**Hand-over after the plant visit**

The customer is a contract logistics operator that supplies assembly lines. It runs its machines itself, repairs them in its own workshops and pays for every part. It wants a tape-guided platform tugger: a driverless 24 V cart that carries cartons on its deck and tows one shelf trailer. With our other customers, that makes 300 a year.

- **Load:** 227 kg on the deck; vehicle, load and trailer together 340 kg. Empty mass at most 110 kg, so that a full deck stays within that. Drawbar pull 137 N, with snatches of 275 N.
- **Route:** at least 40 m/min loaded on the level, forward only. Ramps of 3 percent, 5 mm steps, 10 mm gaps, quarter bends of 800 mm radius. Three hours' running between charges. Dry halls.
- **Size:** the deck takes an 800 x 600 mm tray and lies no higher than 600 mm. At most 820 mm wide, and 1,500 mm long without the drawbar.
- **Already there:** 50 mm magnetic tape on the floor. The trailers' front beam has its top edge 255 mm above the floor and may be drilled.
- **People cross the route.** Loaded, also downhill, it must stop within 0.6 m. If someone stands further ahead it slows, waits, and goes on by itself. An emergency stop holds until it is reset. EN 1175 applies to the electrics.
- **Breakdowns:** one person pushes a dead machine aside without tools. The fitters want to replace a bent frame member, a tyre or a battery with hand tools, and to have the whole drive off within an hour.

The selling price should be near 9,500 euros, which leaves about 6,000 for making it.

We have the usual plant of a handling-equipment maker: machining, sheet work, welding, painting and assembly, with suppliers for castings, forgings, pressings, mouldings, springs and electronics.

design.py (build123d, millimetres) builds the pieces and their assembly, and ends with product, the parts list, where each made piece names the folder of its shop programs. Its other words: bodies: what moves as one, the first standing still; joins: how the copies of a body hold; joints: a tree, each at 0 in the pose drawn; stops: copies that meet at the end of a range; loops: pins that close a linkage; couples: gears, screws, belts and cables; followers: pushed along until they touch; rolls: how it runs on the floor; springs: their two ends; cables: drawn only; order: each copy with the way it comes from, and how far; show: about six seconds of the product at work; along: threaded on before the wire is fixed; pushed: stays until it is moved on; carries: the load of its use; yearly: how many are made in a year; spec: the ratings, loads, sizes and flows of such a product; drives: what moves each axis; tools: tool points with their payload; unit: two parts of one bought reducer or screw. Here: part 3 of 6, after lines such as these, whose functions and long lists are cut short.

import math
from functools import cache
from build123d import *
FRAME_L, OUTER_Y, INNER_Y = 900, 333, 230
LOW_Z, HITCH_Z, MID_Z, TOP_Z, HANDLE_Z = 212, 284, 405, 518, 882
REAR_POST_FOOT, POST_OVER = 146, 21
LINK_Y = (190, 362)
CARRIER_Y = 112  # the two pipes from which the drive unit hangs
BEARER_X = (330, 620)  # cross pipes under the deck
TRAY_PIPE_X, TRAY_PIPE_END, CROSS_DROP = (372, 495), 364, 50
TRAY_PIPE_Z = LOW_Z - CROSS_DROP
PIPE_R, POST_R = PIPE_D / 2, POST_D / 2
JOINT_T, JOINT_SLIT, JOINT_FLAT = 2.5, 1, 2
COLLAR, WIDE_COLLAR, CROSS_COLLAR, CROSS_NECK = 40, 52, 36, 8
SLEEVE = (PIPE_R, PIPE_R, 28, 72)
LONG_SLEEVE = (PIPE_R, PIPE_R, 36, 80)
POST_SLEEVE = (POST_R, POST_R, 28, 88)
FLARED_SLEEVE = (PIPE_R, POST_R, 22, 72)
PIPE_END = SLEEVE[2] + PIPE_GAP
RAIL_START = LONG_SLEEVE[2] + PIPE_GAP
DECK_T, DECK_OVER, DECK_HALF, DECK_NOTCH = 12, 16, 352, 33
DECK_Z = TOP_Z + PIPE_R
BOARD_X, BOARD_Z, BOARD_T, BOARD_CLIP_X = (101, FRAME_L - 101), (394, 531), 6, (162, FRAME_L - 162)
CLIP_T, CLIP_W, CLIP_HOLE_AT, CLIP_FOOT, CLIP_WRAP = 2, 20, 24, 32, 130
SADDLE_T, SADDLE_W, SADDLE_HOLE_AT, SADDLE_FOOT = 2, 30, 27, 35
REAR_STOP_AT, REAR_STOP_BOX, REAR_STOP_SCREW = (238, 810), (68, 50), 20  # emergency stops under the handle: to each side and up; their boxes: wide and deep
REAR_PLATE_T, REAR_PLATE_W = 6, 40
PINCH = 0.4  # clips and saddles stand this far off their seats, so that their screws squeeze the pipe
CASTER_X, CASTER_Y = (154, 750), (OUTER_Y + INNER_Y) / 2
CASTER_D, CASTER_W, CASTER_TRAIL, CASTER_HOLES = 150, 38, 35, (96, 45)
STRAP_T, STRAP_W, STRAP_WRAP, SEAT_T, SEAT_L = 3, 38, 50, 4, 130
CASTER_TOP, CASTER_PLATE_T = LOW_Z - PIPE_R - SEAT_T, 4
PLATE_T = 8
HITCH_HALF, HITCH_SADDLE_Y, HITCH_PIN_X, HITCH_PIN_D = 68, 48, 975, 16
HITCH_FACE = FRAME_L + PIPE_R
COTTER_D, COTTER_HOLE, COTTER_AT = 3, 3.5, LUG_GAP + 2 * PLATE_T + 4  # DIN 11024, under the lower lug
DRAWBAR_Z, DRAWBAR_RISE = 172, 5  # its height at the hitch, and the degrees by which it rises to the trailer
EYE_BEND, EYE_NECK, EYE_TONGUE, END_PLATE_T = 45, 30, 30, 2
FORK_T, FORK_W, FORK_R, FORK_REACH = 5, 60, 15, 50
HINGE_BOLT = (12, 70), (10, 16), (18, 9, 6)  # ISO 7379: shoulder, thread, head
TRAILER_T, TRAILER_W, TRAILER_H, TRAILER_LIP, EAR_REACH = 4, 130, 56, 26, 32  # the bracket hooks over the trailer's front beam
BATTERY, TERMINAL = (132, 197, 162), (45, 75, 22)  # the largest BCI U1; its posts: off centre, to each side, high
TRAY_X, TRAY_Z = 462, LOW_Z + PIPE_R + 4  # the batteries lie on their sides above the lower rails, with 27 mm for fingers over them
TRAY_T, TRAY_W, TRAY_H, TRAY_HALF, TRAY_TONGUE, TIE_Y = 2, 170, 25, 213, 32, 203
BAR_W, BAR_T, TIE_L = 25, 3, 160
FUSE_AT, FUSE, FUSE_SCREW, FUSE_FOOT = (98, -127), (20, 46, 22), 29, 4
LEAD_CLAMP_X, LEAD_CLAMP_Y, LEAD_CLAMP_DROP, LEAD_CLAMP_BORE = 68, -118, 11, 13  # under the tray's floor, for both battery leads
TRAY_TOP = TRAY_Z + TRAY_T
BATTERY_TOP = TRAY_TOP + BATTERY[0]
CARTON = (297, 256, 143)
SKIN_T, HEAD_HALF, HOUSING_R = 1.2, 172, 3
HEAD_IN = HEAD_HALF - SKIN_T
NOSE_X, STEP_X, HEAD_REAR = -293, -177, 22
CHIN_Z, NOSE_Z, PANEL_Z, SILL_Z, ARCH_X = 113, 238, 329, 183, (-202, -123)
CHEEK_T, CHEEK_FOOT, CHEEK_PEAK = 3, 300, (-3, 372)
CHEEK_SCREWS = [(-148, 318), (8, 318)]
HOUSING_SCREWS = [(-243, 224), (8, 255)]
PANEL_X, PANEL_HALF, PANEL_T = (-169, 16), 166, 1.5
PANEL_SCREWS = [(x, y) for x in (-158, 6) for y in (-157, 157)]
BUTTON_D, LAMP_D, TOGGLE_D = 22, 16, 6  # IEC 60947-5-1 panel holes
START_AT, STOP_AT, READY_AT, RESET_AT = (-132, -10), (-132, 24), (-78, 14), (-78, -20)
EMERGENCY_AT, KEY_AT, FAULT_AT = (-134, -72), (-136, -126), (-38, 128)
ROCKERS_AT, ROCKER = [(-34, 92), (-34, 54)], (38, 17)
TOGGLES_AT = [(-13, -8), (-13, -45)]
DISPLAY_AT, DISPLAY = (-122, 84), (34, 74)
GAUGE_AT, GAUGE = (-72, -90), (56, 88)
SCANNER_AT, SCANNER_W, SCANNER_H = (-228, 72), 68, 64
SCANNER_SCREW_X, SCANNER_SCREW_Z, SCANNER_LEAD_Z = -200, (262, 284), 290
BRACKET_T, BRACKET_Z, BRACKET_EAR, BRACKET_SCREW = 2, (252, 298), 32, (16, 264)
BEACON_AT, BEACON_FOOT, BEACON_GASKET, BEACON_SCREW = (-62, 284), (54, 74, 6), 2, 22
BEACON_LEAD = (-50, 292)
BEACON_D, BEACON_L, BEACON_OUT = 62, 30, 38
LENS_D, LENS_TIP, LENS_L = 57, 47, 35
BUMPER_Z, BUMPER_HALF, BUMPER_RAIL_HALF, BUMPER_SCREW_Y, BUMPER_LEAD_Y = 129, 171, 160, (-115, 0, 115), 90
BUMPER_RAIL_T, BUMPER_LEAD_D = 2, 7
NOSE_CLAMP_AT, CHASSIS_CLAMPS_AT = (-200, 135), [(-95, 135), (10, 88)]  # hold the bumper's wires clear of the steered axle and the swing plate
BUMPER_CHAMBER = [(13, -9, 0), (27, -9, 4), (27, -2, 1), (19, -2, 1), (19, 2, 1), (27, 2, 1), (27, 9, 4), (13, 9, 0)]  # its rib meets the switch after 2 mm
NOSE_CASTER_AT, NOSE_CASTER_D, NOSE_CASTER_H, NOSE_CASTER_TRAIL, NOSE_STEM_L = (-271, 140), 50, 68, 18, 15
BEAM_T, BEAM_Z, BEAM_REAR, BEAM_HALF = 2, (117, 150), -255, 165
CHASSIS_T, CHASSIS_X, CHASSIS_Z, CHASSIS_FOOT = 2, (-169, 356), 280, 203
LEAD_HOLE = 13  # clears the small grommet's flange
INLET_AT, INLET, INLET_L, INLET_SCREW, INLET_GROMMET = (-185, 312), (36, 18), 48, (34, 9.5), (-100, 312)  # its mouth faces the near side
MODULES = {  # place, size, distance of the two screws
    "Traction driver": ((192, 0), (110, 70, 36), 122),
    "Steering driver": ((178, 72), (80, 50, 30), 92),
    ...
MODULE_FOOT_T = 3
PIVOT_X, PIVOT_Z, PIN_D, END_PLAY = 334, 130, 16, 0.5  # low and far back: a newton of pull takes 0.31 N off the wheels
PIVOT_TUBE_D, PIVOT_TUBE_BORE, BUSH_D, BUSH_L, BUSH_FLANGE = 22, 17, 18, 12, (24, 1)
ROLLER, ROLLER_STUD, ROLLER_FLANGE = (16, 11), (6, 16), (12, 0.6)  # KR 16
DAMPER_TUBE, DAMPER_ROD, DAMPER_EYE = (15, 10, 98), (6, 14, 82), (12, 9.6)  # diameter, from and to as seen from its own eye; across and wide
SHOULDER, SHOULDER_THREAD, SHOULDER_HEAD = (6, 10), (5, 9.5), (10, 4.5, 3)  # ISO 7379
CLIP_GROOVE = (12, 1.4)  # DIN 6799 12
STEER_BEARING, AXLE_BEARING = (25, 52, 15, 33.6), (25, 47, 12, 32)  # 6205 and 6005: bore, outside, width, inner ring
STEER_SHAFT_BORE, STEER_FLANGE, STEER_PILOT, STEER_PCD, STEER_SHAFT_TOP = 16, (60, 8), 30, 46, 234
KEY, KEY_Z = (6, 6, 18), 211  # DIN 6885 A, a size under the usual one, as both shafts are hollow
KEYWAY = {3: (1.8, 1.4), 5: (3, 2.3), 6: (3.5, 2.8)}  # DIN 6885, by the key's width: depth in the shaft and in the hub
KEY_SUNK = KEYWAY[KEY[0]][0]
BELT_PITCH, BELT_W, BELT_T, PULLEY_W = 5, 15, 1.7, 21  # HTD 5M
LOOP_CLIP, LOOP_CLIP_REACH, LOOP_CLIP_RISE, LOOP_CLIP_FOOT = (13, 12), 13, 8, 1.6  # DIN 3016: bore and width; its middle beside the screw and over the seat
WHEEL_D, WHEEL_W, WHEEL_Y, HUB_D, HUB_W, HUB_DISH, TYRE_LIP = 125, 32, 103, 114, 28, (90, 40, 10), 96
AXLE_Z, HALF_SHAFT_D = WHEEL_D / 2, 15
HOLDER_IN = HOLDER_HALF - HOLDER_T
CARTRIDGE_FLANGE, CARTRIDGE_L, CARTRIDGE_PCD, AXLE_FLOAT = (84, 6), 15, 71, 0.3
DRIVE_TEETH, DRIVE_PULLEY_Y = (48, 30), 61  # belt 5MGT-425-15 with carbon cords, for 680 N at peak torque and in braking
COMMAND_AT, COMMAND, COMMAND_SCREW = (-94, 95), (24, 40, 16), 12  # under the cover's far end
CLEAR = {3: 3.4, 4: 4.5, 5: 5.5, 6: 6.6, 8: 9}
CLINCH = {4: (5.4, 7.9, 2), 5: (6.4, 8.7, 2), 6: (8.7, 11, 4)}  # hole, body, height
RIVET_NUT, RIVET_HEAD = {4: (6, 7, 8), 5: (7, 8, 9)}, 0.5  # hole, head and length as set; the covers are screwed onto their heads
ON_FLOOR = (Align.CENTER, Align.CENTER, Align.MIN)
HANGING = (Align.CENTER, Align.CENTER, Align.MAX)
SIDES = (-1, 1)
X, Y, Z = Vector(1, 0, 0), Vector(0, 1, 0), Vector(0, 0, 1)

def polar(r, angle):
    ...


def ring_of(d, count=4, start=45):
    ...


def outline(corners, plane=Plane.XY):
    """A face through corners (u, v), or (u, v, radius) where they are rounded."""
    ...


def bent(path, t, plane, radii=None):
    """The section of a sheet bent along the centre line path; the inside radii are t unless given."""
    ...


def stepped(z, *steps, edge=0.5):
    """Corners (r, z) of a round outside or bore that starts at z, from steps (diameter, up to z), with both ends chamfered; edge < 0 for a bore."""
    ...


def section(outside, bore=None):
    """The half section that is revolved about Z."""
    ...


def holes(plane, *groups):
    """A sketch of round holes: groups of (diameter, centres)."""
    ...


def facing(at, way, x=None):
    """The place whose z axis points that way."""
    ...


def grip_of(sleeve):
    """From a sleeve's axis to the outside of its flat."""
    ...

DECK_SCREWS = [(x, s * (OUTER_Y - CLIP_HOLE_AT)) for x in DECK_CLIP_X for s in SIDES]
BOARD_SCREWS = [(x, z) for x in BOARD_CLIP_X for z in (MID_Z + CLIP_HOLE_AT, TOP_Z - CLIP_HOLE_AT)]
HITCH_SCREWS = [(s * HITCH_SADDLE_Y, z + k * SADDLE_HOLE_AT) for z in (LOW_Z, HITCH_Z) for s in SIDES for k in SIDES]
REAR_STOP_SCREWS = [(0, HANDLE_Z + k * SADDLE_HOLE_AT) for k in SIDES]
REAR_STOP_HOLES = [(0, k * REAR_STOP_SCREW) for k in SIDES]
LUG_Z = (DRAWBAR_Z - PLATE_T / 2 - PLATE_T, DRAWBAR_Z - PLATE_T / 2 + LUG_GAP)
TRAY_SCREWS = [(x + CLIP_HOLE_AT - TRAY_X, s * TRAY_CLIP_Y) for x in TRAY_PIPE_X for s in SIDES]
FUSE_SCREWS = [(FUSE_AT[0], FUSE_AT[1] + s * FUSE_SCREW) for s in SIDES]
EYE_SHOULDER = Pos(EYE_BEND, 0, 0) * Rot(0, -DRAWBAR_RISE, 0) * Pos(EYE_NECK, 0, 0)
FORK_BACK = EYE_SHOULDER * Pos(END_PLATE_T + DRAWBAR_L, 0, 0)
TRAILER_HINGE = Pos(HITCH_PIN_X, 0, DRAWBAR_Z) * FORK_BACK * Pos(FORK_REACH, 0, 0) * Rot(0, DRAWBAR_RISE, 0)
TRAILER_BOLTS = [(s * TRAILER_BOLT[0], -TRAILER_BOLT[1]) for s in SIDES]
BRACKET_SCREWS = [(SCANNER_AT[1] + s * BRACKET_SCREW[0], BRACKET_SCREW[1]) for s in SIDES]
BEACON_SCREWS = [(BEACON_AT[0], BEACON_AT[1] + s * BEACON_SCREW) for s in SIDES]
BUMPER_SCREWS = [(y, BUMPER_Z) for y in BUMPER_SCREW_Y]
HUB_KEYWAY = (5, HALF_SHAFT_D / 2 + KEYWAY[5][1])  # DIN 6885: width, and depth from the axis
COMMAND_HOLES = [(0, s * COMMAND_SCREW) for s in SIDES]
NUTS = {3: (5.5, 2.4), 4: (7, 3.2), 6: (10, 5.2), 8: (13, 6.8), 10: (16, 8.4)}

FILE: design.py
@cache
def make_set_screw(d, length):
    with BuildPart() as screw:
        revolve(section([(d / 2 - 0.6, -length), (d / 2, 0.6 - length), (d / 2, 0)]), Axis.Z)
        with BuildSketch():
            RegularPolygon(d / 4, 6, major_radius=False)
        extrude(amount=-0.4 * length, mode=Mode.SUBTRACT)
    return screw.part


@cache
def make_nut(d, flats=None, high=None):
    flats, high = (flats, high) if flats else NUTS[d]
    with BuildPart() as nut:
        with BuildSketch():
            RegularPolygon(flats / 2, 6, major_radius=False)
            Circle(d / 2, mode=Mode.SUBTRACT)
        extrude(amount=high)
    return nut.part


@cache
def make_nyloc(d, high):
    with BuildPart() as nut:
        add(make_nut(d))
        add(make_ring(d, 0.9 * NUTS[d][0], high))
    return nut.part


@cache
def make_wing_nut():
    with BuildPart() as nut:
        Cone(6, 4.8, 7.8, align=ON_FLOOR)
        for s in SIDES:
            extrude(outline([(s * 4, 2), (s * 15, 10, 3), (s * 15, 15.6, 2), (s * 9, 15.6, 2), (s * 4, 7.8)], Plane.XZ), 1.2, both=True)
        Cylinder(3, 7.8, align=ON_FLOOR, mode=Mode.SUBTRACT)
    return nut.part


@cache
def make_spring_cotter():
    """Its straight leg lies along X through the pin at the origin, and its waved leg hooks round the pin."""
    seat = (HITCH_PIN_D + COTTER_D) / 2
    crest, dip = seat * math.sqrt(2), 4
    corners = [(40, 0, 7), (40, 16, 7), (crest + 8, 16, 7), (crest - dip, dip, 3), (0, crest, seat), (dip - crest, dip, 3)]
    with BuildPart() as cotter:
        with BuildLine() as path:
            Polyline((-20, 0), *[c[:2] for c in corners], (-18, 12))
            for x, y, radius in corners:
                fillet(path.vertices().sort_by_distance((x, y, 0))[0], radius)
        with BuildSketch(Plane.YZ.offset(-20)):
            Circle(COTTER_D / 2)
        sweep(path=path.wire())
    return cotter.part


@cache
def make_roller_stud():
    """z = 0 lies on the cam, and the roller runs between its two flanges."""
    (flange, thick), wide = ROLLER_FLANGE, ROLLER[1]
    with BuildPart() as stud:
        revolve(section(stepped(-ROLLER_STUD[1], (ROLLER_STUD[0], 0), (flange, thick), (9, thick + wide), (flange, 2 * thick + wide), edge=0.3)), Axis.Z)
    return stud.part


@cache
def make_cam_roller():
    start = ROLLER_FLANGE[1] + 0.05
    with BuildPart() as roller:
        revolve(section(stepped(start, (ROLLER[0], start + ROLLER[1] - 0.1), edge=0.3), stepped(start, (9.05, start + ROLLER[1] - 0.1), edge=0)), Axis.Z)
    return roller.part


@cache
def make_damper_end(sizes, bore=0):
    """The damper's tube or its rod, along Z from the middle of its eye, which lies about X."""
    (d, start, end), (across, wide) = sizes, DAMPER_EYE
    with BuildPart() as part:
        revolve(section(stepped(0, (8, start), (d, end))), Axis.Z)
        extrude(holes(Plane.YZ, (across, [(0, 0)])), wide / 2, both=True)
        extrude(holes(Plane.YZ, (SHOULDER[0] + 0.1, [(0, 0)])), wide, both=True, mode=Mode.SUBTRACT)
        if bore:
            extrude(holes(Plane.XY.offset(end), (bore, [(0, 0)])), 2 * start - end, mode=Mode.SUBTRACT)
    return part.part


@cache
def make_shoulder_screw(shoulder, threaded, head):
    """z = 0 is the end of its shoulder."""
    (d, long), (thread_d, thread_l), (head_d, high, key) = shoulder, threaded, head
    with BuildPart() as screw:
        revolve(section(stepped(-thread_l, (thread_d, 0), (d, long), (head_d, long + high))), Axis.Z)
        with BuildSketch(Plane.XY.offset(long + high)):
            RegularPolygon(key / 2, 6, major_radius=False)
        extrude(amount=-0.55 * high, mode=Mode.SUBTRACT)
    return screw.part


@cache
def make_ring(bore, outside, high):
    """A washer, a bearing's ring, a stud or a standoff."""
    with BuildPart() as ring:
        Cylinder(outside / 2, high, align=ON_FLOOR)
        if bore:
            Cylinder(bore / 2, high, align=ON_FLOOR, mode=Mode.SUBTRACT)
    return ring.part


def make_inner_ring(bearing):
    return make_ring(bearing[0], bearing[3], bearing[2])


def make_outer_ring(bearing):
    return make_ring(bearing[3] + 0.6, bearing[1], bearing[2])


@cache
def make_clinch_nut(d):
    hole, body, high = CLINCH[d]
    with BuildPart() as nut:
        revolve(section(stepped(-0.9, (hole, 0), (body, high), edge=0), stepped(-0.9, (d, high), edge=0)), Axis.Z)
    return nut.part


@cache
def make_rivet_nut(d):
    """z = 0 is the underside of its head; the bulge behind the sheet is left off"""
    hole, head, long = RIVET_NUT[d]
    with BuildPart() as nut:
        revolve(section(stepped(-long, (hole, 0), (head, RIVET_HEAD), edge=0), stepped(-long, (d, -3), (d + 0.6, RIVET_HEAD), edge=0)), Axis.Z)
    return nut.part


@cache
def make_lock_nut():
    with BuildPart() as nut:
        revolve(section(stepped(0, (38, 7), edge=1), stepped(0, (25, 7), edge=0)), Axis.Z)
        with PolarLocations(19, 4):
            Box(4, 5, 14, mode=Mode.SUBTRACT)
    return nut.part


@cache
def make_retaining_clip():
    with BuildPart() as clip:
        with BuildSketch():
            Circle(11.5)
            Circle(CLIP_GROOVE[0] / 2, mode=Mode.SUBTRACT)
            Polygon((0, -5.2), (4, -5.2), (12, -7), (12, 7), (4, 5.2), (0, 5.2), align=None, mode=Mode.SUBTRACT)
        extrude(amount=1.3)
    return clip.part


@cache
def make_bush():
    """z = 0 is the underside of its flange."""
    with BuildPart() as bush:
        revolve(section(stepped(-BUSH_L, (BUSH_D + 0.04, 0), BUSH_FLANGE, edge=0), stepped(-BUSH_L, (PIN_D + 0.04, BUSH_FLANGE[1]), edge=0)), Axis.Z)
    return bush.part


@cache
def make_key():
    """Lies along Y on z = 0."""
    with BuildPart() as key:
        with BuildSketch():
            SlotOverall(KEY[2], KEY[0], rotation=90)
        extrude(amount=KEY[1])
    return key.part


@cache
def make_grommet(sizes, sheet):
    hole, bore = sizes
    with BuildPart() as grommet:
        revolve(section(stepped(-sheet - 2, (1.15 * hole, -sheet), (hole, 0), (1.15 * hole, 2)), stepped(-sheet - 2, (bore, 2), edge=-0.5)), Axis.Z)
    return grommet.part


def pulley_r(teeth):
    return teeth * BELT_PITCH / (2 * math.pi) - 0.57


@cache
def make_pulley(teeth, bore, key, hub=0):
    """Flanged, from z = 0; keyway toward +X and, without a hub, a set screw from -X."""
    r = pulley_r(teeth)
    with BuildPart() as pulley:
        with BuildSketch():
            Circle(r)
            with PolarLocations(r - 0.7, teeth):
                Circle(1.5, mode=Mode.SUBTRACT)
        extrude(amount=PULLEY_W)
        with Locations((0, 0, 0), (0, 0, PULLEY_W - 1.5)):
            Cylinder(r + 2.5, 1.5, align=ON_FLOOR)
        if hub:
            Cylinder(16, hub, align=HANGING)
        else:
            extrude(holes(Plane.YZ, (5, [(0, PULLEY_W / 2)])), -r - 1, mode=Mode.SUBTRACT)
        Cylinder(bore / 2, 3 * PULLEY_W, mode=Mode.SUBTRACT)
        Box(bore / 2 + KEYWAY[key][1], key, 3 * PULLEY_W, align=(Align.MIN, Align.CENTER, Align.CENTER), mode=Mode.SUBTRACT)
    return pulley.part


@cache
def make_belt(teeth, centres):
    """Round a large pulley at the origin and a small one on +X; its teeth are left off."""
    large, small = map(pulley_r, teeth)
    angle = math.degrees(math.acos((large - small) / centres))
    with BuildPart() as belt:
        with BuildSketch():
            for grow, mode in ((BELT_T, Mode.ADD), (0, Mode.SUBTRACT)):
                (ax, ay), (bx, by) = polar(large + grow, angle), polar(small + grow, angle)
                with BuildLine():
                    ThreePointArc((ax, ay), (-large - grow, 0), (ax, -ay))
                    Line((ax, -ay), (centres + bx, -by))
                    ThreePointArc((centres + bx, -by), (centres + small + grow, 0), (centres + bx, by))
                    Line((centres + bx, by), (ax, ay))
                make_face(mode=mode)
        extrude(amount=BELT_W / 2, both=True)
    return belt.part


@cache
def make_gearmotor(sizes):
    """z = 0 is its mounting face; gear head, motor and brake or encoder cover lie toward -Z."""
    d, length, pilot, shaft, pcd, screw = sizes
    outside = stepped(-length, (d - 4, -0.78 * length), (d - 1, -0.34 * length), (d - 6, -0.3 * length), (d, 0), (pilot, 2.5), edge=1)
    with BuildPart() as motor:
        revolve(section(outside), Axis.Z)
        Cylinder(shaft / 2 + 0.05, 40, mode=Mode.SUBTRACT)
        extrude(holes(Plane.XY, (screw, ring_of(pcd))), -14, mode=Mode.SUBTRACT)
    return motor.part


@cache
def make_motor_shaft(d, length, key):
    with BuildPart() as shaft:
        revolve(section(stepped(-20, (d, length))), Axis.Z)
        with Locations((d / 2 - KEYWAY[key][0] + key / 2, 0, length - 2)):
            Box(key, key, 16, align=HANGING)
    return shaft.part


@cache
def make_differential_case():
    """Along Z, with the keyed hub for the pulley toward +Z."""
    hub, end = AXLE_BEARING[0], DRIVE_PULLEY_Y + PULLEY_W
    with BuildPart() as case:
        outside = stepped(-HOLDER_IN - CARTRIDGE_L, (hub + 0.01, -HOLDER_IN), (31, -28), (56, 28), (31, HOLDER_IN), (hub + 0.01, HOLDER_IN + CARTRIDGE_L), (hub - 0.02, end))
        revolve(section(outside, stepped(-HOLDER_IN - CARTRIDGE_L, (HALF_SHAFT_D + 0.1, -16), (42, 16), (HALF_SHAFT_D + 0.1, end), edge=0)), Axis.Z)
        with BuildSketch(Plane.YZ.offset(hub / 2 - KEY_SUNK)):
            with Locations((0, end - PULLEY_W / 2)):
                SlotOverall(KEY[2], KEY[0], rotation=90)
        extrude(amount=KEY[1], mode=Mode.SUBTRACT)
    return case.part


HUB_SEAT = (WHEEL_Y - HUB_W / 2, WHEEL_Y + HUB_W / 2 - HUB_DISH[2])


@cache
def make_half_shaft():
    """With its side gear, its shoulder and its key; tapped M6 at the end."""
    end = HUB_SEAT[1] - 0.5
    with BuildPart() as shaft:
        revolve(section(stepped(0.25, (38, 15.9), (HALF_SHAFT_D, HUB_SEAT[0] - 4), (22, HUB_SEAT[0]), (HALF_SHAFT_D, end))), Axis.Z)
        with Locations((HALF_SHAFT_D / 2, 0, end - 1)):
            Box(4, HUB_KEYWAY[0], 15, align=HANGING)
        with Locations((0, 0, end)):
            Cylinder(3, 18, align=HANGING, mode=Mode.SUBTRACT)
    return shaft.part


@cache
def make_caster_plate():
    """The origin of a caster's parts is on the floor, under the swivel."""
    under = CASTER_TOP - CASTER_PLATE_T
    with BuildPart() as plate:
        with BuildSketch(Plane.XY.offset(under)):
            RectangleRounded(CASTER_HOLES[0] + 26, CASTER_HOLES[1] + 26, 8)
            with GridLocations(*CASTER_HOLES, 2, 2):
                Circle(CLEAR[8] / 2, mode=Mode.SUBTRACT)
        extrude(amount=CASTER_PLATE_T)
        revolve(section(stepped(165, (24, 169.9), (16, 183), (64, under), edge=0)), Axis.Z)
    return plate.part


@cache
def make_caster_fork():
    axle, leg = (CASTER_TRAIL, CASTER_D / 2), CASTER_W / 2 + 4
    with BuildPart() as fork:
        extrude(bent([(-leg - 1.5, 50), (-leg - 1.5, 174.5), (leg + 1.5, 174.5), (leg + 1.5, 50)], 3, Plane.YZ, (5, 5)), 70, both=True)
        extrude(outline([(-30, 177), (-30, 150, 20), (axle[0] - 12, axle[1] - 17, 14), (axle[0] + 19, axle[1] - 17, 14), (axle[0] + 14, 150, 30), (32, 177)], Plane.XZ), 40, both=True, mode=Mode.INTERSECT)
        revolve(section(stepped(170, (44, 176), (66, 182.9), edge=1)), Axis.Z)
        Cylinder(8.05, CASTER_TOP, align=ON_FLOOR, mode=Mode.SUBTRACT)
        extrude(holes(Plane.XZ, (12, [axle])), leg + 3, both=True)
        with BuildSketch(Plane.XZ.offset(leg + 3), Plane.XZ.offset(-leg - 10)):
            with Locations(axle):
                RegularPolygon(9, 6, major_radius=False)
        extrude(amount=7)
    return fork.part


@cache
def make_rigid_caster_frame():
    with BuildPart() as frame:
        add(make_caster_plate())
        add(make_caster_fork())
        revolve(section(stepped(169, (24, 184), edge=0)), Axis.Z)
        extrude(bent([(20, 160), (50, 160), (150, 110)], 3, Plane.XZ), 26, both=True)  # the brake's pedal, released
    return frame.part


@cache
def make_caster_centre():
    rim, side, hub = 60, CASTER_W / 2 - 1, CASTER_W / 2 + 3.8
    face = [(6.05, hub), (17, hub), (20, side - 3), (rim - 8, side - 3), (rim - 5, side), (rim, side), (rim, 4), (rim + 3, 4)]
    with BuildPart() as centre:
        revolve(outline(face + [(r, -z) for r, z in face[::-1]], Plane.XZ), Axis.Z)
    return centre.part


@cache
def make_caster_tyre():
    side = CASTER_W / 2
    with BuildPart() as tyre:
        revolve(outline([(60, -side), (CASTER_D / 2, -side, 9), (CASTER_D / 2, side, 9), (60, side), (60, 4), (63, 4), (63, -4), (60, -4)], Plane.XZ), Axis.Z)
    return tyre.part


@cache
def make_nose_caster_stem():
    """The rivet and the upper race of the swivel, with a hexagon and the threaded stem."""
    with BuildPart() as stem:
        revolve(section(stepped(51, (14, 53.9), (8, 61), (34, 64), (10, NOSE_CASTER_H + NOSE_STEM_L), edge=0)), Axis.Z)
        with BuildSketch(Plane.XY.offset(NOSE_CASTER_H)):
            RegularPolygon(9.5, 6, major_radius=False)
        extrude(amount=-4)
    return stem.part


@cache
def make_nose_caster_fork():
    axle = (NOSE_CASTER_TRAIL, NOSE_CASTER_D / 2)
    with BuildPart() as fork:
        extrude(bent([(-12.5, 5), (-12.5, 55), (12.5, 55), (12.5, 5)], 2, Plane.YZ), 40, both=True)
        extrude(outline([(-17, 57), (-17, 42, 8), (axle[0] - 4, axle[1] - 8, 6), (axle[0] + 9, axle[1] - 8, 6), (axle[0], 57)], Plane.XZ), 20, both=True, mode=Mode.INTERSECT)
        revolve(section(stepped(54, (38, 60.9), edge=1)), Axis.Z)
        Cylinder(4.05, NOSE_CASTER_H, align=ON_FLOOR, mode=Mode.SUBTRACT)
        extrude(holes(Plane.XZ, (6, [axle])), 15, both=True)
    return fork.part


@cache
def make_nose_wheel():
    r = NOSE_CASTER_D / 2
    with BuildPart() as wheel:
        revolve(outline([(3.05, -11.3), (7, -11.3), (8, -9), (r, -9, 4), (r, 9, 4), (8, 9), (7, 11.3), (3.05, 11.3)], Plane.XZ), Axis.Z)
    return wheel.part


@cache
def make_cable_bush():
    """z = 0 is the underside of its flange."""
    with BuildPart() as bush:
        revolve(section(stepped(-8, (STEER_SHAFT_BORE + 0.04, 0), (STEER_SHAFT_BORE + 4, 1.5), edge=0.3), stepped(-8, (STEER_SHAFT_BORE - 2, 1.5), edge=-0.4)), Axis.Z)
    return bush.part


@cache
def make_fuse_holder():
    with BuildPart() as holder:
        Box(FUSE[0], 2 * FUSE_SCREW + 12, FUSE_FOOT, align=ON_FLOOR)
        Box(*FUSE, align=ON_FLOOR)
        extrude(holes(Plane.XY, (CLEAR[4], [(0, s * FUSE_SCREW) for s in SIDES])), FUSE_FOOT, mode=Mode.SUBTRACT)
    return holder.part


@cache
def make_lead_clamp(bore, drop):
    """Hangs under z = 0; the leads run along X."""
    with BuildPart() as clamp:
        Box(20, 20, 3.5, align=HANGING)
        with BuildSketch(Plane.YZ), Locations((0, -drop)):
            Circle(bore / 2 + 2)
            Circle(bore / 2, mode=Mode.SUBTRACT)
        extrude(amount=5, both=True)
    return clamp.part


@cache
def make_loop_clip():
    """Lies on z = 0 with its screw on Z; the leads run along Y."""
    bore, wide = LOOP_CLIP
    with BuildPart() as clip:
        with BuildSketch(Plane.XZ):
            with Locations((-wide / 2, 0)):
                Rectangle(LOOP_CLIP_REACH + wide / 2, LOOP_CLIP_FOOT, align=(Align.MIN, Align.MIN))
            with Locations((LOOP_CLIP_REACH, LOOP_CLIP_RISE + 0.1)):
                Circle(LOOP_CLIP_RISE)
                Circle(bore / 2 - 0.05, mode=Mode.SUBTRACT)
        extrude(amount=wide / 2, both=True)
        Cylinder(CLEAR[4] / 2, LOOP_CLIP_FOOT, align=ON_FLOOR, mode=Mode.SUBTRACT)
    return clip.part


@cache
def make_hex_post(d, length):
    """z = 0 is the shoulder over its stud."""
    with BuildPart() as post:
        with BuildSketch():
            RegularPolygon(NUTS[d][0] / 2, 6, major_radius=False)
        extrude(amount=length)
        Cylinder(d / 2, 6, align=HANGING)
        with Locations((0, 0, length)):
            Cylinder(d / 2, 10, align=HANGING, mode=Mode.SUBTRACT)
    return post.part


@cache
def make_terminal_boot():
    """Covers a battery's post and the lead's lug."""
    with BuildPart() as boot:
        revolve(section(stepped(0, (20, TERMINAL[2] + 4), (10, TERMINAL[2] + 10)), stepped(0, (15.4, TERMINAL[2] + 2), (6, TERMINAL[2] + 10), edge=0)), Axis.Z)
    return boot.part


@cache
def make_battery():
    """Drawn standing."""
    with BuildPart() as battery:
        with BuildSketch():
            RectangleRounded(*BATTERY[:2], 6)
        extrude(amount=BATTERY[2])
        fillet(battery.edges().group_by(Axis.Z)[0], 3)
        with BuildSketch(Plane.XY.offset(BATTERY[2] - 20)):  # the lid's seam
            Rectangle(*BATTERY[:2])
            RectangleRounded(BATTERY[0] - 2, BATTERY[1] - 2, 5, mode=Mode.SUBTRACT)
        extrude(amount=1, mode=Mode.SUBTRACT)
        extrude(holes(Plane.XY.offset(BATTERY[2]), (16, [(TERMINAL[0], s * TERMINAL[1]) for s in SIDES])), TERMINAL[2])
    return battery.part


@cache
def make_inlet():
    """Lies flat on the box's back; z = 0 is its mouth, and the plug comes from +Z."""
    with BuildPart() as inlet:
        Box(*INLET, INLET_L, align=HANGING)
        Box(INLET[0] - 4, INLET[1] - 4, 18, align=HANGING, mode=Mode.SUBTRACT)
        extrude(holes(Plane.XZ, (CLEAR[4], [(s * INLET_SCREW[1], -INLET_SCREW[0]) for s in SIDES])), INLET[1], both=True, mode=Mode.SUBTRACT)
    return inlet.part


PLUG_L = 32


@cache
def make_plug():
    with BuildPart() as plug:
        Box(*INLET, PLUG_L, align=ON_FLOOR)
        Box(INLET[0] - 3.96, INLET[1] - 3.96, 17, align=HANGING)
        fillet(plug.edges().group_by(Axis.Z)[-1], 2)
    return plug.part


@cache
def make_charge_socket():
    """z = 0 is the wall's face; the charger's plug goes into its ring groove and onto three contacts."""
    with BuildPart() as socket:
        revolve(section(stepped(-30, (20, -16), (BUTTON_D, 0), (29, 4), edge=1)), Axis.Z)
        with BuildSketch(Plane.XY.offset(4)):
            Circle(9)
            Circle(7.5, mode=Mode.SUBTRACT)
            with PolarLocations(4, 3):
                Circle(1.3)
        extrude(amount=-14, mode=Mode.SUBTRACT)
    return socket.part


@cache
def make_module(name):
    """A driver, contactor, relay or resistor on its foot, with a row of terminals on top."""
    _, (long, wide, high), apart = MODULES[name]
    with BuildPart() as module:
        Box(apart + 12, wide, MODULE_FOOT_T, align=ON_FLOOR)
        Box(long, wide, high - 8, align=ON_FLOOR)
        Box(long - 10, 14, high, align=ON_FLOOR)
        extrude(holes(Plane.XY, (CLEAR[4], [(s * apart / 2, 0) for s in SIDES])), MODULE_FOOT_T, mode=Mode.SUBTRACT)
    return module.part


@cache
def make_button(d=BUTTON_D, deep=36):
    """A threaded panel button or lamp; z = 0 is the panel's face."""
    with BuildPart() as button:
        revolve(section([*stepped(-deep, (d - 4, -16), (d, 0), (d + 6, 5), edge=0), (d / 2 + 1, 6), (d / 2 + 1, 9), (d / 2 - 2, 10.5)]), Axis.Z)
    return button.part


@cache
def make_emergency_stop():
    with BuildPart() as stop:
        revolve(section([*stepped(-44, (20, -16), (BUTTON_D, 0), (30, 12), (24, 26), edge=0), (20, 26), (20, 34), (17, 38), (8, 40)]), Axis.Z)
    return stop.part


@cache
def make_rear_stop():
    """The box of an emergency stop; z = 0 is its back."""
    wide, deep = REAR_STOP_BOX
    with BuildPart() as stop:
        Box(wide, wide, deep, align=ON_FLOOR)
        extrude(holes(Plane.XY, (4, REAR_STOP_HOLES)), 10, mode=Mode.SUBTRACT)
    return stop.part


@cache
def make_rear_stop_button():
    """z = 0 is the face of its box."""
    with BuildPart() as button:
        revolve(section([(15, 0), (15, 10), (20, 10), (20, 18), (17, 22), (8, 24)]), Axis.Z)
    return button.part


@cache
def make_legend_plate():
    with BuildPart() as plate:
        with BuildSketch():
            RectangleRounded(50, 54, 3)
            Circle(BUTTON_D / 2 + 0.15, mode=Mode.SUBTRACT)
        extrude(amount=1)
    return plate.part


@cache
def make_key_switch():
    """Also the breaker's shape: a threaded barrel with a flat grip."""
    with BuildPart() as switch:
        revolve(section(stepped(-40, (20, -16), (BUTTON_D, 0), (29, 8), edge=1)), Axis.Z)
        with BuildSketch(Plane.XY.offset(8)):
            SlotOverall(24, 6)
        extrude(amount=12)
    return switch.part


@cache
def make_toggle():
    with BuildPart() as toggle:
        with Locations((0, 0, -3)):
            Box(13, 8, 10, align=HANGING)
        revolve(section(stepped(-3, (TOGGLE_D, 5), (3, 14.5), edge=0)), Axis.Z)
    return toggle.part


@cache
def make_panel_insert(size, deep, windows):
    """A snap-in instrument or rocker: body, two barbs under the panel, bezel, and raised keys or windows (x, y, long, wide, high)."""
    with BuildPart() as insert:
        Box(*size, deep, align=HANGING)
        for s in SIDES:
            extrude(outline([(s * size[0] / 2, -PANEL_T), (s * (size[0] / 2 + 0.6), -PANEL_T), (s * size[0] / 2, -8)], Plane.XZ), 4, both=True)
        with BuildSketch():
            RectangleRounded(size[0] + 6, size[1] + 6, 2)
        extrude(amount=2.5)
        for x, y, long, wide, high in windows:
            with Locations((x, y, 2.5)):
                Box(long, wide, 2 * abs(high), mode=Mode.ADD if high > 0 else Mode.SUBTRACT)
    return insert.part


DISPLAY_FACE = tuple((x, y, long, 20, high) for y in (-24, 0, 24) for x, long, high in ((-12, 7, 2), (0, 12, -1), (12, 7, 2)))
GAUGE_FACE = ((6, 14, 22, 26, -1.5), (-16, 14, 6, 26, 1), (0, -24, 36, 10, -0.5))
ROCKER_FACE = ((0, 0, 34, 13, 3),)
SCANNER_BAND = (22, 34)


@cache
def make_scanner():
    """A round optical head before a square back; z = 0 is its underside."""
    r = SCANNER_W / 2
    with BuildPart() as scanner:
        Cylinder(r - 2, SCANNER_H - 6, align=ON_FLOOR)
        with Locations((8, 0, 0)):
            Box(r - 8, SCANNER_W, SCANNER_H - 6, align=(Align.MIN, Align.CENTER, Align.MIN))
        with Locations((0, 0, SCANNER_H - 16)):
            Box(SCANNER_W - 4, SCANNER_W - 4, 10, align=ON_FLOOR)
        add(make_scanner_window(), mode=Mode.SUBTRACT)
        for s in SIDES:
            extrude(holes(Plane.XZ.offset(s * r), (4, SCANNER_HOLES)), -s * 10, mode=Mode.SUBTRACT)
    return scanner.part


SCANNER_HOLES = [(SCANNER_SCREW_X - SCANNER_AT[0], z - NOSE_Z) for z in SCANNER_SCREW_Z]


@cache
def make_scanner_window():
    with BuildPart() as window:
        with BuildSketch(Plane.XY.offset(SCANNER_BAND[0])):
            Circle(SCANNER_W / 2 - 1.5)
            Circle(SCANNER_W / 2 - 5, mode=Mode.SUBTRACT)
            with Locations((8, 0)):
                Rectangle(SCANNER_W, SCANNER_W, align=(Align.MIN, Align.CENTER), mode=Mode.SUBTRACT)
        extrude(amount=SCANNER_BAND[1] - SCANNER_BAND[0])
    return window.part


@cache
def make_scanner_lid():
    with BuildPart() as lid:
        with BuildSketch(Plane.XY.offset(SCANNER_H - 6)):
            RectangleRounded(SCANNER_W, SCANNER_W, 5)
        extrude(amount=6)
        fillet(lid.edges().group_by(Axis.Z)[-1], 1.5)
    return lid.part

@cache
def make_beacon():
    """z = 0 is the wall: a short drum about X, on a pedestal that flares to its foot."""
    long, wide, high = BEACON_FOOT
    with BuildPart() as beacon:
        with BuildSketch(Plane.XY.offset(high)):
            RectangleRounded(BEACON_L - 2, wide - 4, 5)
        with BuildSketch(Plane.XY.offset(BEACON_OUT)):
            RectangleRounded(BEACON_L - 2, BEACON_D - 2, 5)
        loft()
        with BuildSketch(Plane.XY.offset(BEACON_GASKET)):
            RectangleRounded(long - 2, wide - 2, 13)
        extrude(amount=high - BEACON_GASKET)
        drum = [(BEACON_L / 2, 0), (BEACON_L / 2, BEACON_D / 2, 5), (-BEACON_L / 2, BEACON_D / 2, 1.5), (-BEACON_L / 2, 0)]
        revolve(outline(drum, Plane.XY.offset(BEACON_OUT)), Axis((0, 0, BEACON_OUT), X))
        extrude(holes(Plane.XY, (4, BEACON_HOLES)), 10, mode=Mode.SUBTRACT)
    return beacon.part


@cache
def make_beacon_lens():
    """Tapers along -X from the drum, with a sunk screw in its end."""
    seam, tip = -BEACON_L / 2, -BEACON_L / 2 - LENS_L
    side = [(seam, 0), (seam, LENS_D / 2), (tip, LENS_TIP / 2, 6), (tip, 4.5), (tip + 3, 4.5), (tip + 3, 3.5), (tip + 1, 2.5), (tip + 1, 0)]
    with BuildPart() as lens:
        revolve(outline(side, Plane.XY.offset(BEACON_OUT)), Axis((0, 0, BEACON_OUT), X))
    return lens.part


@cache
def make_beacon_gasket():
    with BuildPart() as gasket:
        with BuildSketch():
            RectangleRounded(*BEACON_FOOT[:2], 14)
        extrude(amount=BEACON_GASKET)
        extrude(holes(Plane.XY, (CLEAR[4], BEACON_HOLES), (LEAD_HOLE, [on_beacon(*BEACON_LEAD)])), BEACON_GASKET, mode=Mode.SUBTRACT)
    return gasket.part


def on_beacon(y, z):
    return y - BEACON_AT[0], BEACON_AT[1] - z


BEACON_HOLES = [on_beacon(*at) for at in BEACON_SCREWS]


@cache
def make_ribbon_switch():
    with BuildPart() as ribbon:
        with Locations((BUMPER_CHAMBER[0][0], 0, 0)):
            Box(4, 14, 2 * BUMPER_HALF - 10, align=(Align.MIN, Align.CENTER, Align.CENTER))
    return ribbon.part


@cache
def make_command_sensor():
    with BuildPart() as sensor:
        Box(*COMMAND, align=ON_FLOOR)
        extrude(holes(Plane.XY, (4, COMMAND_HOLES)), 10, mode=Mode.SUBTRACT)
    return sensor.part


@cache
def make_carton():
    with BuildPart() as carton:
        Box(*CARTON, align=ON_FLOOR)
        fillet(carton.edges(), 3)
        with Locations((0, 0, CARTON[2])):
            Box(CARTON[0], 2, 3, mode=Mode.SUBTRACT)  # where the flaps meet
    return carton.part


# ================================================================ where the copies lie
places, steps_of_frame, frame_joins = {}, [], []


def lay(name, *spots):
    """Adds copies of a piece, and gives their names."""
    there = places.setdefault(name, [])
    there += spots
    return [f"{name}-{k + 1}" for k in range(len(there) - len(spots), len(there))]


def every(*names):
    return [f"{name}-{k + 1}" for name in names for k in range(len(places[name]))]


def way_of(copy, local):
    name, _, number = copy.rpartition("-")
    place = places[name][int(number) - 1]
    return [round(v, 4) for v in ((place * Pos(local)).position - place.position).normalized()]


def put(copies, local=Z, travel=40):
    """Steps that bring copies in along one of their own axes; those that come the same way share a step."""
    by_way = {}
    for copy in [copies] if isinstance(copies, str) else copies:
        by_way.setdefault(tuple(way_of(copy, local)), []).append(copy)
    return [{"put": names, "from": list(way), "travel": travel} for way, names in by_way.items()]


def bring(copies, way, travel=60):
    return [{"put": [copies] if isinstance(copies, str) else copies, "from": list(way), "travel": travel}]


# Pipes
link = {s: lay("Post link", facing((0, s * LINK_Y[0], LOW_Z), s * Y))[0] for s in SIDES}
corner_post = {s: lay("Corner post", Pos(0, s * OUTER_Y, LOW_Z + PIPE_END))[0] for s in SIDES}
inner_post = {s: lay("Inner post", Pos(0, s * INNER_Y, LOW_Z + PIPE_END))[0] for s in SIDES}
rear_post = {s: lay("Rear post", Pos(FRAME_L, s * OUTER_Y, REAR_POST_FOOT))[0] for s in SIDES}
rail = {(s * y, z): lay("Long pipe", facing((PIPE_END, s * y, z), X))[0] for y, z in ((OUTER_Y, TOP_Z), (OUTER_Y, MID_Z), (CARRIER_Y, MID_Z)) for s in SIDES}
rail |= {(s * y, LOW_Z): lay("Lower rail", facing((RAIL_START, s * y, LOW_Z), X))[0] for y in (OUTER_Y, INNER_Y) for s in SIDES}
CROSS_PIPES = [(0, TOP_Z), *((x, TOP_Z) for x in BEARER_X), *((FRAME_L, z) for z in (LOW_Z, HITCH_Z, MID_Z, TOP_Z, HANDLE_Z))]
cross = {(x, z): lay("Cross pipe", facing((x, PIPE_END - OUTER_Y, z), Y))[0] for x, z in CROSS_PIPES}
(bay_pipe,) = lay("Bay pipe", facing((0, PIPE_END - INNER_Y, MID_Z), Y))
strut = {s: lay("Strut", Pos(BEARER_X[0], s * INNER_Y, LOW_Z + PIPE_END))[0] for s in SIDES}
tray_pipe = {x: lay("Tray pipe", facing((x, -TRAY_PIPE_END, TRAY_PIPE_Z), Y))[0] for x in TRAY_PIPE_X}
standing = set()


def clamp(first, second, out, pipes, bolts, path=None, spacer=()):
    """The steps of one joint: a half, the pipes that are new (name, way, travel), the tapped half, a spacer if it has one, then the bolts that squeeze them."""

    def half(copy, s):
        return [{"put": [copy], "path": [[s * x, s * y, z] for x, y, z in path]}] if path else bring(copy, s * out, 32)

    steps = half(first, 1)
    for pipe, way, travel in pipes:
        steps += [] if pipe in standing else bring(pipe, way, travel)
        standing.add(pipe)
        frame_joins.append([first, pipe, "clamp"])  # the two halves and their bolt are one split clamp
    steps += half(second, -1) + put(spacer, X, 30)
    for name, at, way, grip in bolts:
        across = Z if abs(way.Z) < 0.5 else X
        steps += put(lay(name, facing(at + way * grip, way, across)), travel=55)
    return steps


def tee(name, at, branch, head, through_pipe, branch_pipe, sleeve=SLEEVE):
    """head: the side on which the bolt's head lies."""
    halves = lay(name, facing(at, head, branch)) + lay(f"Tapped {name.lower()}", facing(at, -head, branch))
    return clamp(*halves, head, [(through_pipe, -head, 45), (branch_pipe, -head, 45)], [("Tee bolt", Vector(at) + branch * sleeve[2], head, grip_of(sleeve))])


def corner(name, at, along, upright, pipes, ways, sleeves=(SLEEVE, SLEEVE)):
    """pipes: the one through the collar, and those in the two sleeves; ways: whence each comes."""
    place, inward = facing(at, upright, along), (along + upright).normalized()
    bolts = [("Foot bolt" if s[0] == POST_R else "Corner bolt", Vector(at) + a * s[2], -b, grip_of(s)) for s, a, b in zip(sleeves, (along, upright), (upright, along))]
    return clamp(*lay(f"{name} outer", place), *lay(f"{name} inner", place), -inward, list(zip(pipes, ways, (180, 45, 60))), bolts)


def crossing(x, y):
    out, middle = -(X + Y).normalized(), Vector(x, y, LOW_Z - CROSS_DROP / 2)
    bolt, spacer = ("Cross bolt", middle, out, CROSS_NECK + JOINT_T), lay("Cross spacer", facing(middle, out, X - Y))
    halves = lay("Cross half", Pos(x, y, LOW_Z)) + lay("Tapped cross half", Pos(x, y, LOW_Z) * Rot(0, 0, 180))
    return clamp(*halves, out, [(rail[y, LOW_Z], Y, 45), (tray_pipe[x], X, 45)], [bolt], path=[(0, -32, 0), (-34, 0, 0), (0, 0, -100)], spacer=spacer)


def rear_corners(s):
    return [step for z in (LOW_Z, MID_Z, TOP_Z) for step in corner("Corner", (FRAME_L, s * OUTER_Y, z), -X, -s * Y, [rear_post[s], rail[s * OUTER_Y, z], cross[FRAME_L, z]], (Z, -X, -s * Y))]


FOOT_SLEEVES = (LONG_SLEEVE, POST_SLEEVE)
for s in SIDES:  # the near side frame with all cross pipes, then the far one onto them
    y, inward = s * OUTER_Y, -s * Y
    if s > 0:
        steps_of_frame += rear_corners(s)
    for foot_y, post, way in ((y, corner_post[s], Z), (s * INNER_Y, inner_post[s], X)):
        steps_of_frame += corner("Foot corner", (0, foot_y, LOW_Z), X, Z, [link[s], rail[foot_y, LOW_Z], post], (s * Y, Z, way), FOOT_SLEEVES)
    steps_of_frame += tee("Post tee", (0, y, MID_Z), X, -inward, corner_post[s], rail[y, MID_Z])
    steps_of_frame += corner("Corner", (0, y, TOP_Z), X, inward, [corner_post[s], rail[y, TOP_Z], cross[0, TOP_Z]], (Z, X, inward))
    if s < 0:
        steps_of_frame += rear_corners(s)
    steps_of_frame += tee("Flared tee", (0, s * INNER_Y, TOP_Z), -Z, -X, cross[0, TOP_Z], inner_post[s], FLARED_SLEEVE)
    steps_of_frame += tee("Post tee", (0, s * INNER_Y, MID_Z), inward, -X, inner_post[s], bay_pipe)
    for z in (HITCH_Z, HANDLE_Z):
        steps_of_frame += tee("Post tee", (FRAME_L, y, z), inward, X, rear_post[s], cross[FRAME_L, z])
    steps_of_frame += tee("Pipe tee", (FRAME_L, s * INNER_Y, LOW_Z), -X, -Z, cross[FRAME_L, LOW_Z], rail[s * INNER_Y, LOW_Z])
    steps_of_frame += tee("Pipe tee", (0, s * CARRIER_Y, MID_Z), X, -Z, bay_pipe, rail[s * CARRIER_Y, MID_Z])
    steps_of_frame += tee("Pipe tee", (FRAME_L, s * CARRIER_Y, MID_Z), -X, Z, cross[FRAME_L, MID_Z], rail[s * CARRIER_Y, MID_Z])
    for x in BEARER_X:
        steps_of_frame += tee("Pipe tee", (x, y, TOP_Z), inward, Z, rail[y, TOP_Z], cross[x, TOP_Z])
    steps_of_frame += tee("Pipe tee", (BEARER_X[0], s * INNER_Y, LOW_Z), Z, -inward, rail[s * INNER_Y, LOW_Z], strut[s])
    steps_of_frame += tee("Pipe tee", (BEARER_X[0], s * INNER_Y, TOP_Z), -Z, X, cross[BEARER_X[0], TOP_Z], strut[s])
steps_of_tray_pipes = [step for x in TRAY_PIPE_X for y in (-OUTER_Y, -INNER_Y, INNER_Y, OUTER_Y) for step in crossing(x, y)]

for s in SIDES:
    for name, pipe, at, way in (
        ("Post cap", corner_post[s], (0, s * OUTER_Y, TOP_Z + POST_OVER), Z),
        ("Post cap", rear_post[s], (FRAME_L, s * OUTER_Y, HANDLE_Z + POST_OVER), Z),
        ("Post cap", rear_post[s], (FRAME_L, s * OUTER_Y, REAR_POST_FOOT), -Z),
        ("Post cap", link[s], (0, s * LINK_Y[1], LOW_Z), s * Y),
        ("Post cap", link[s], (0, s * LINK_Y[0], LOW_Z), -s * Y),
        *(("Pipe cap", tray_pipe[x], (x, s * TRAY_PIPE_END, TRAY_PIPE_Z), s * Y) for x in TRAY_PIPE_X),
    ):
        frame_joins.append([*lay(name, facing(at, way)), pipe, "press"])

# Casters
CASTERS, spacers = [(x, s * CASTER_Y) for x in CASTER_X for s in SIDES], {}
for k, (x, y) in enumerate(CASTERS):
    axle = facing((x + CASTER_TRAIL, y, CASTER_D / 2), Y)
    for name in ("Swivel caster plate", "Swivel caster fork") if k < 2 else ("Rigid caster frame",):
        lay(name, Pos(x, y, 0))
    for name in ("Swivel caster centre", "Swivel caster tyre") if k < 2 else ("Rigid caster centre", "Rigid caster tyre"):
        lay(name, axle)
    for strap_x in (x - CASTER_HOLES[0] / 2, x + CASTER_HOLES[0] / 2):
        (strap,) = lay("Caster strap", Pos(strap_x, y, LOW_Z))
        (seat,) = lay("Caster seat", Pos(strap_x, y, CASTER_TOP))
        frame_joins += [[strap, rail[math.copysign(rail_y, y), LOW_Z], "clamp"] for rail_y in (OUTER_Y, INNER_Y)]
        lay("Caster bolt", *[Pos(strap_x, y + s * CASTER_HOLES[1] / 2, LOW_Z + PIPE_R + STRAP_T) for s in SIDES])
        spacers[seat] = lay("Strap spacer", *[Pos(strap_x, y + s * CASTER_HOLES[1] / 2, LOW_Z - PIPE_R) for s in SIDES])
        lay("Caster nut", *[facing((strap_x, y + s * CASTER_HOLES[1] / 2, CASTER_TOP - CASTER_PLATE_T), -Z) for s in SIDES])

# Deck, side boards, cartons
CLIP_BACK = PIPE_R - PINCH - CLIP_T  # from the pipe's axis to the back of a clip's foot
lay("Deck", Pos(0, 0, DECK_Z))
for x, y in DECK_SCREWS:
    rail_y = math.copysign(OUTER_Y, y)
    frame_joins.append([*lay("Deck clip", facing((x, rail_y, TOP_Z), Z, Y * math.copysign(1, -y))), rail[rail_y, TOP_Z], "clamp"])
    lay("Deck washer", facing((x, y, TOP_Z + CLIP_BACK), -Z))
    lay("Deck screw", facing((x, y, TOP_Z + CLIP_BACK - 0.5), -Z))
for s in SIDES:
    lay("Side board", facing(((s > 0) * FRAME_L, s * (OUTER_Y + PIPE_R), 0), s * Y, -s * X))
    for x, z in BOARD_SCREWS:
        rail_z = MID_Z if z < (MID_Z + TOP_Z) / 2 else TOP_Z
        frame_joins.append([*lay("Board clip", facing((x, s * OUTER_Y, rail_z), s * Y, Z if rail_z == MID_Z else -Z)), rail[s * OUTER_Y, rail_z], "clamp"])
        lay("Board nut", facing((x, s * (OUTER_Y + CLIP_BACK), z), -s * Y))
        lay("Board screw", facing((x, s * (OUTER_Y + PIPE_R + BOARD_T), z), s * Y))
CARTONS_AT = [(262, -126), (581, -124), (268, 141), (574, 140)]
lay("Carton", *[Pos(x, y, DECK_Z + DECK_T + tier * CARTON[2]) for tier in (0, 1) for x, y in CARTONS_AT], Pos(391, 16, DECK_Z + DECK_T + 2 * CARTON[2]) * Rot(0, 0, 20))

# Hitch and drawbar
SADDLE_BACK = PIPE_R - PINCH - SADDLE_T
lay("Hitch plate", facing((HITCH_FACE, 0, 0), X))
lay("Hitch lug", *[Pos(HITCH_PIN_X, 0, z) for z in LUG_Z])
frame_joins += [[*lay("Hitch saddle", facing((FRAME_L, s * HITCH_SADDLE_Y, z), X, Z)), cross[FRAME_L, z], "clamp"] for z in (LOW_Z, HITCH_Z) for s in SIDES]
lay("Hitch screw", *[facing((FRAME_L + SADDLE_BACK, y, z), -X) for y, z in HITCH_SCREWS])
for s in SIDES:  # the emergency stops under the handle
    y, back = s * REAR_STOP_AT[0], FRAME_L - PIPE_R
    lay("Rear stop plate", facing((back - REAR_PLATE_T, y, 0), X))
    frame_joins.append([*lay("Rear stop saddle", facing((FRAME_L, y, HANDLE_Z), -X, Z)), cross[FRAME_L, HANDLE_Z], "clamp"])
    lay("Rear stop screw", *[facing((FRAME_L - SADDLE_BACK, y, z), X) for _, z in REAR_STOP_SCREWS])
    lay("Rear stop", facing((back, y, REAR_STOP_AT[1]), X))
    lay("Rear stop button", facing((back + REAR_STOP_BOX[1], y, REAR_STOP_AT[1]), X))
    lay("Rear box screw", *[facing((back - REAR_PLATE_T, y, REAR_STOP_AT[1] + z), -X) for _, z in REAR_STOP_HOLES])
HITCH_PIN = Pos(HITCH_PIN_X, 0, LUG_Z[1] + PLATE_T) * Rot(0, 0, 90)
lay("Hitch pin", HITCH_PIN)
lay("Spring cotter", HITCH_PIN * Pos(0, 0, -COTTER_AT))
DRAWBAR, HINGE_HALF = Pos(HITCH_PIN_X, 0, DRAWBAR_Z), HINGE_BOLT[0][1] / 2
lay("Drawbar eye", DRAWBAR)
lay("End plate", DRAWBAR * EYE_SHOULDER * facing((0, 0, 0), X))
lay("Drawbar tube", DRAWBAR * EYE_SHOULDER * facing((END_PLATE_T, 0, 0), X))
lay("Drawbar fork", DRAWBAR * FORK_BACK * Pos(FORK_REACH, 0, 0))
lay("Trailer bracket", TRAILER_HINGE * Pos(EAR_REACH, 0, 0))
lay("Bracket ear", *[TRAILER_HINGE * Pos(0, s * (HINGE_HALF - TRAILER_T / 2), 0) for s in SIDES])
lay("Hinge bolt", TRAILER_HINGE * facing((0, HINGE_HALF, 0), -Y))
lay("Hinge nut", TRAILER_HINGE * facing((0, HINGE_HALF, 0), Y))
lay("Trailer bolt", *[TRAILER_HINGE * facing((EAR_REACH, y, z), -X) for y, z in TRAILER_BOLTS])
lay("Trailer nut", *[TRAILER_HINGE * facing((EAR_REACH + TRAILER_T, y, z), X) for y, z in TRAILER_BOLTS])

# Batteries
BATTERY_Y = BATTERY[1] / 2 + 0.5
lay("Battery tray", Pos(TRAY_X, 0, TRAY_Z))
for x, y in TRAY_SCREWS:
    pipe_x = TRAY_PIPE_X[x > 0]
    frame_joins.append([*lay("Tray clip", Pos(pipe_x, y, TRAY_PIPE_Z)), tray_pipe[pipe_x], "clamp"])
    lay("Tray nut", Pos(TRAY_X + x, y, TRAY_PIPE_Z + PIPE_R + TRAY_T))
    lay("Tray screw", facing((TRAY_X + x, y, TRAY_PIPE_Z + CLIP_BACK), -Z))
lay("Battery", *[facing((TRAY_X - BATTERY[2] / 2, s * BATTERY_Y, TRAY_TOP + BATTERY[0] / 2), X, Z) for s in SIDES])
lay("Battery bar", Pos(TRAY_X, 0, BATTERY_TOP))
lay("Terminal boot", *[battery * Pos(TERMINAL[0], k * TERMINAL[1], BATTERY[2]) for battery in places["Battery"] for k in SIDES])
lay("Battery fuse", Pos(TRAY_X + FUSE_AT[0], FUSE_AT[1], TRAY_TOP))
lay("Fuse nut", *[facing((TRAY_X + x, y, TRAY_Z), -Z) for x, y in FUSE_SCREWS])
lay("Fuse screw", *[Pos(TRAY_X + x, y, TRAY_TOP + FUSE_FOOT) for x, y in FUSE_SCREWS])
lay("Lead clamp", *[Pos(TRAY_X + s * LEAD_CLAMP_X, LEAD_CLAMP_Y, TRAY_Z) for s in SIDES])
lay("Rod nut", *[facing((TRAY_X, s * TIE_Y, TRAY_Z), -Z) for s in SIDES])
lay("Tie rod", *[Pos(TRAY_X, s * TIE_Y, TRAY_Z - 10 + TIE_L) for s in SIDES])
lay("Tie nut", *[Pos(TRAY_X, s * TIE_Y, BATTERY_TOP + BAR_T) for s in SIDES])

# Head
PANEL_FACE = PANEL_Z + PANEL_T
BUMPER = facing((NOSE_X, 0, BUMPER_Z), Y, -X)
for name in ("Housing top", "Nose beam", "Chassis", "Control box", "Swing plate"):
    lay(name, Location())
lay("Housing side", facing((0, -HEAD_IN, 0), -Y), facing((0, HEAD_HALF, 0), -Y))
lay("Cheek", facing((0, -HEAD_HALF, 0), -Y), facing((0, HEAD_HALF + CHEEK_T, 0), -Y))
lay("Cheek nut", *[facing((x, s * HEAD_IN, z), -s * Y) for s in SIDES for x, z in CHEEK_SCREWS])
lay("Cheek screw", *[facing((x, s * (HEAD_HALF + CHEEK_T), z), s * Y) for s in SIDES for x, z in CHEEK_SCREWS])
lay("Housing screw", *[facing((x, s * HEAD_HALF, z), s * Y) for s in SIDES for x, z in HOUSING_SCREWS])
lay("Panel", Pos(0, 0, PANEL_Z))
lay("Panel nut", *[facing((x, y, PANEL_Z - SKIN_T), -Z) for x, y in PANEL_SCREWS])
lay("Panel screw", *[Pos(x, y, PANEL_FACE) for x, y in PANEL_SCREWS])
BUTTONS = {"Start button": START_AT, "Stop button": STOP_AT, "Ready lamp": READY_AT, "Reset button": RESET_AT, "Key switch": KEY_AT, "Legend plate": EMERGENCY_AT}
for name, at in BUTTONS.items():
    lay(name, Pos(*at, PANEL_FACE))
    lay("Button nut", facing((*at, PANEL_Z), -Z))
lay("Emergency stop", Pos(*EMERGENCY_AT, PANEL_FACE + 1))
lay("Fault lamp", Pos(*FAULT_AT, PANEL_FACE))
lay("Lamp nut", facing((*FAULT_AT, PANEL_Z), -Z))
lay("Course display", Pos(*DISPLAY_AT, PANEL_FACE))
lay("Battery gauge", Pos(*GAUGE_AT, PANEL_FACE))
lay("Rocker switch", *[Pos(*at, PANEL_FACE) for at in ROCKERS_AT])
lay("Toggle switch", *[Pos(*at, PANEL_Z + 3) for at in TOGGLES_AT])
lay("Toggle nut", *[Pos(*at, PANEL_FACE) for at in TOGGLES_AT])
for name in ("Scanner", "Scanner window", "Scanner lid"):
    lay(name, Pos(*SCANNER_AT, NOSE_Z))
lay("Scanner bracket", Pos(STEP_X, SCANNER_AT[1], 0))
lay("Bracket nut", *[facing((STEP_X + SKIN_T, y, z), X) for y, z in BRACKET_SCREWS])
lay("Bracket screw", *[facing((STEP_X - BRACKET_T, y, z), -X) for y, z in BRACKET_SCREWS])
lay("Lead grommet", facing((STEP_X, SCANNER_AT[1], SCANNER_LEAD_Z), X), facing((NOSE_X, BUMPER_LEAD_Y, BUMPER_Z), X))
lay("Scanner screw", *[facing((SCANNER_SCREW_X, SCANNER_AT[1] + s * (SCANNER_W / 2 + BRACKET_T), z), s * Y) for s in SIDES for z in SCANNER_SCREW_Z])
for name in ("Beacon", "Beacon lens", "Beacon gasket"):
    lay(name, facing((STEP_X, *BEACON_AT), -X))
lay("Beacon screw", *[facing((STEP_X + SKIN_T, y, z), X) for y, z in BEACON_SCREWS])
for name in ("Bumper rail", "Bumper rubber", "Ribbon switch"):
    lay(name, BUMPER)
lay("Bumper screw", *[facing((NOSE_X - BUMPER_RAIL_T, y, z), -X) for y, z in BUMPER_SCREWS])
lay("Bumper nut", *[facing((NOSE_X + SKIN_T + BEAM_T, y, z), X) for y, z in BUMPER_SCREWS])
BUMPER_CLAMPS = [(*NOSE_CLAMP_AT, NOSE_Z - SKIN_T), *((x, y, CHASSIS_Z - CHASSIS_T) for x, y in CHASSIS_CLAMPS_AT)]
lay("Bumper clamp", *[Pos(at) for at in BUMPER_CLAMPS])
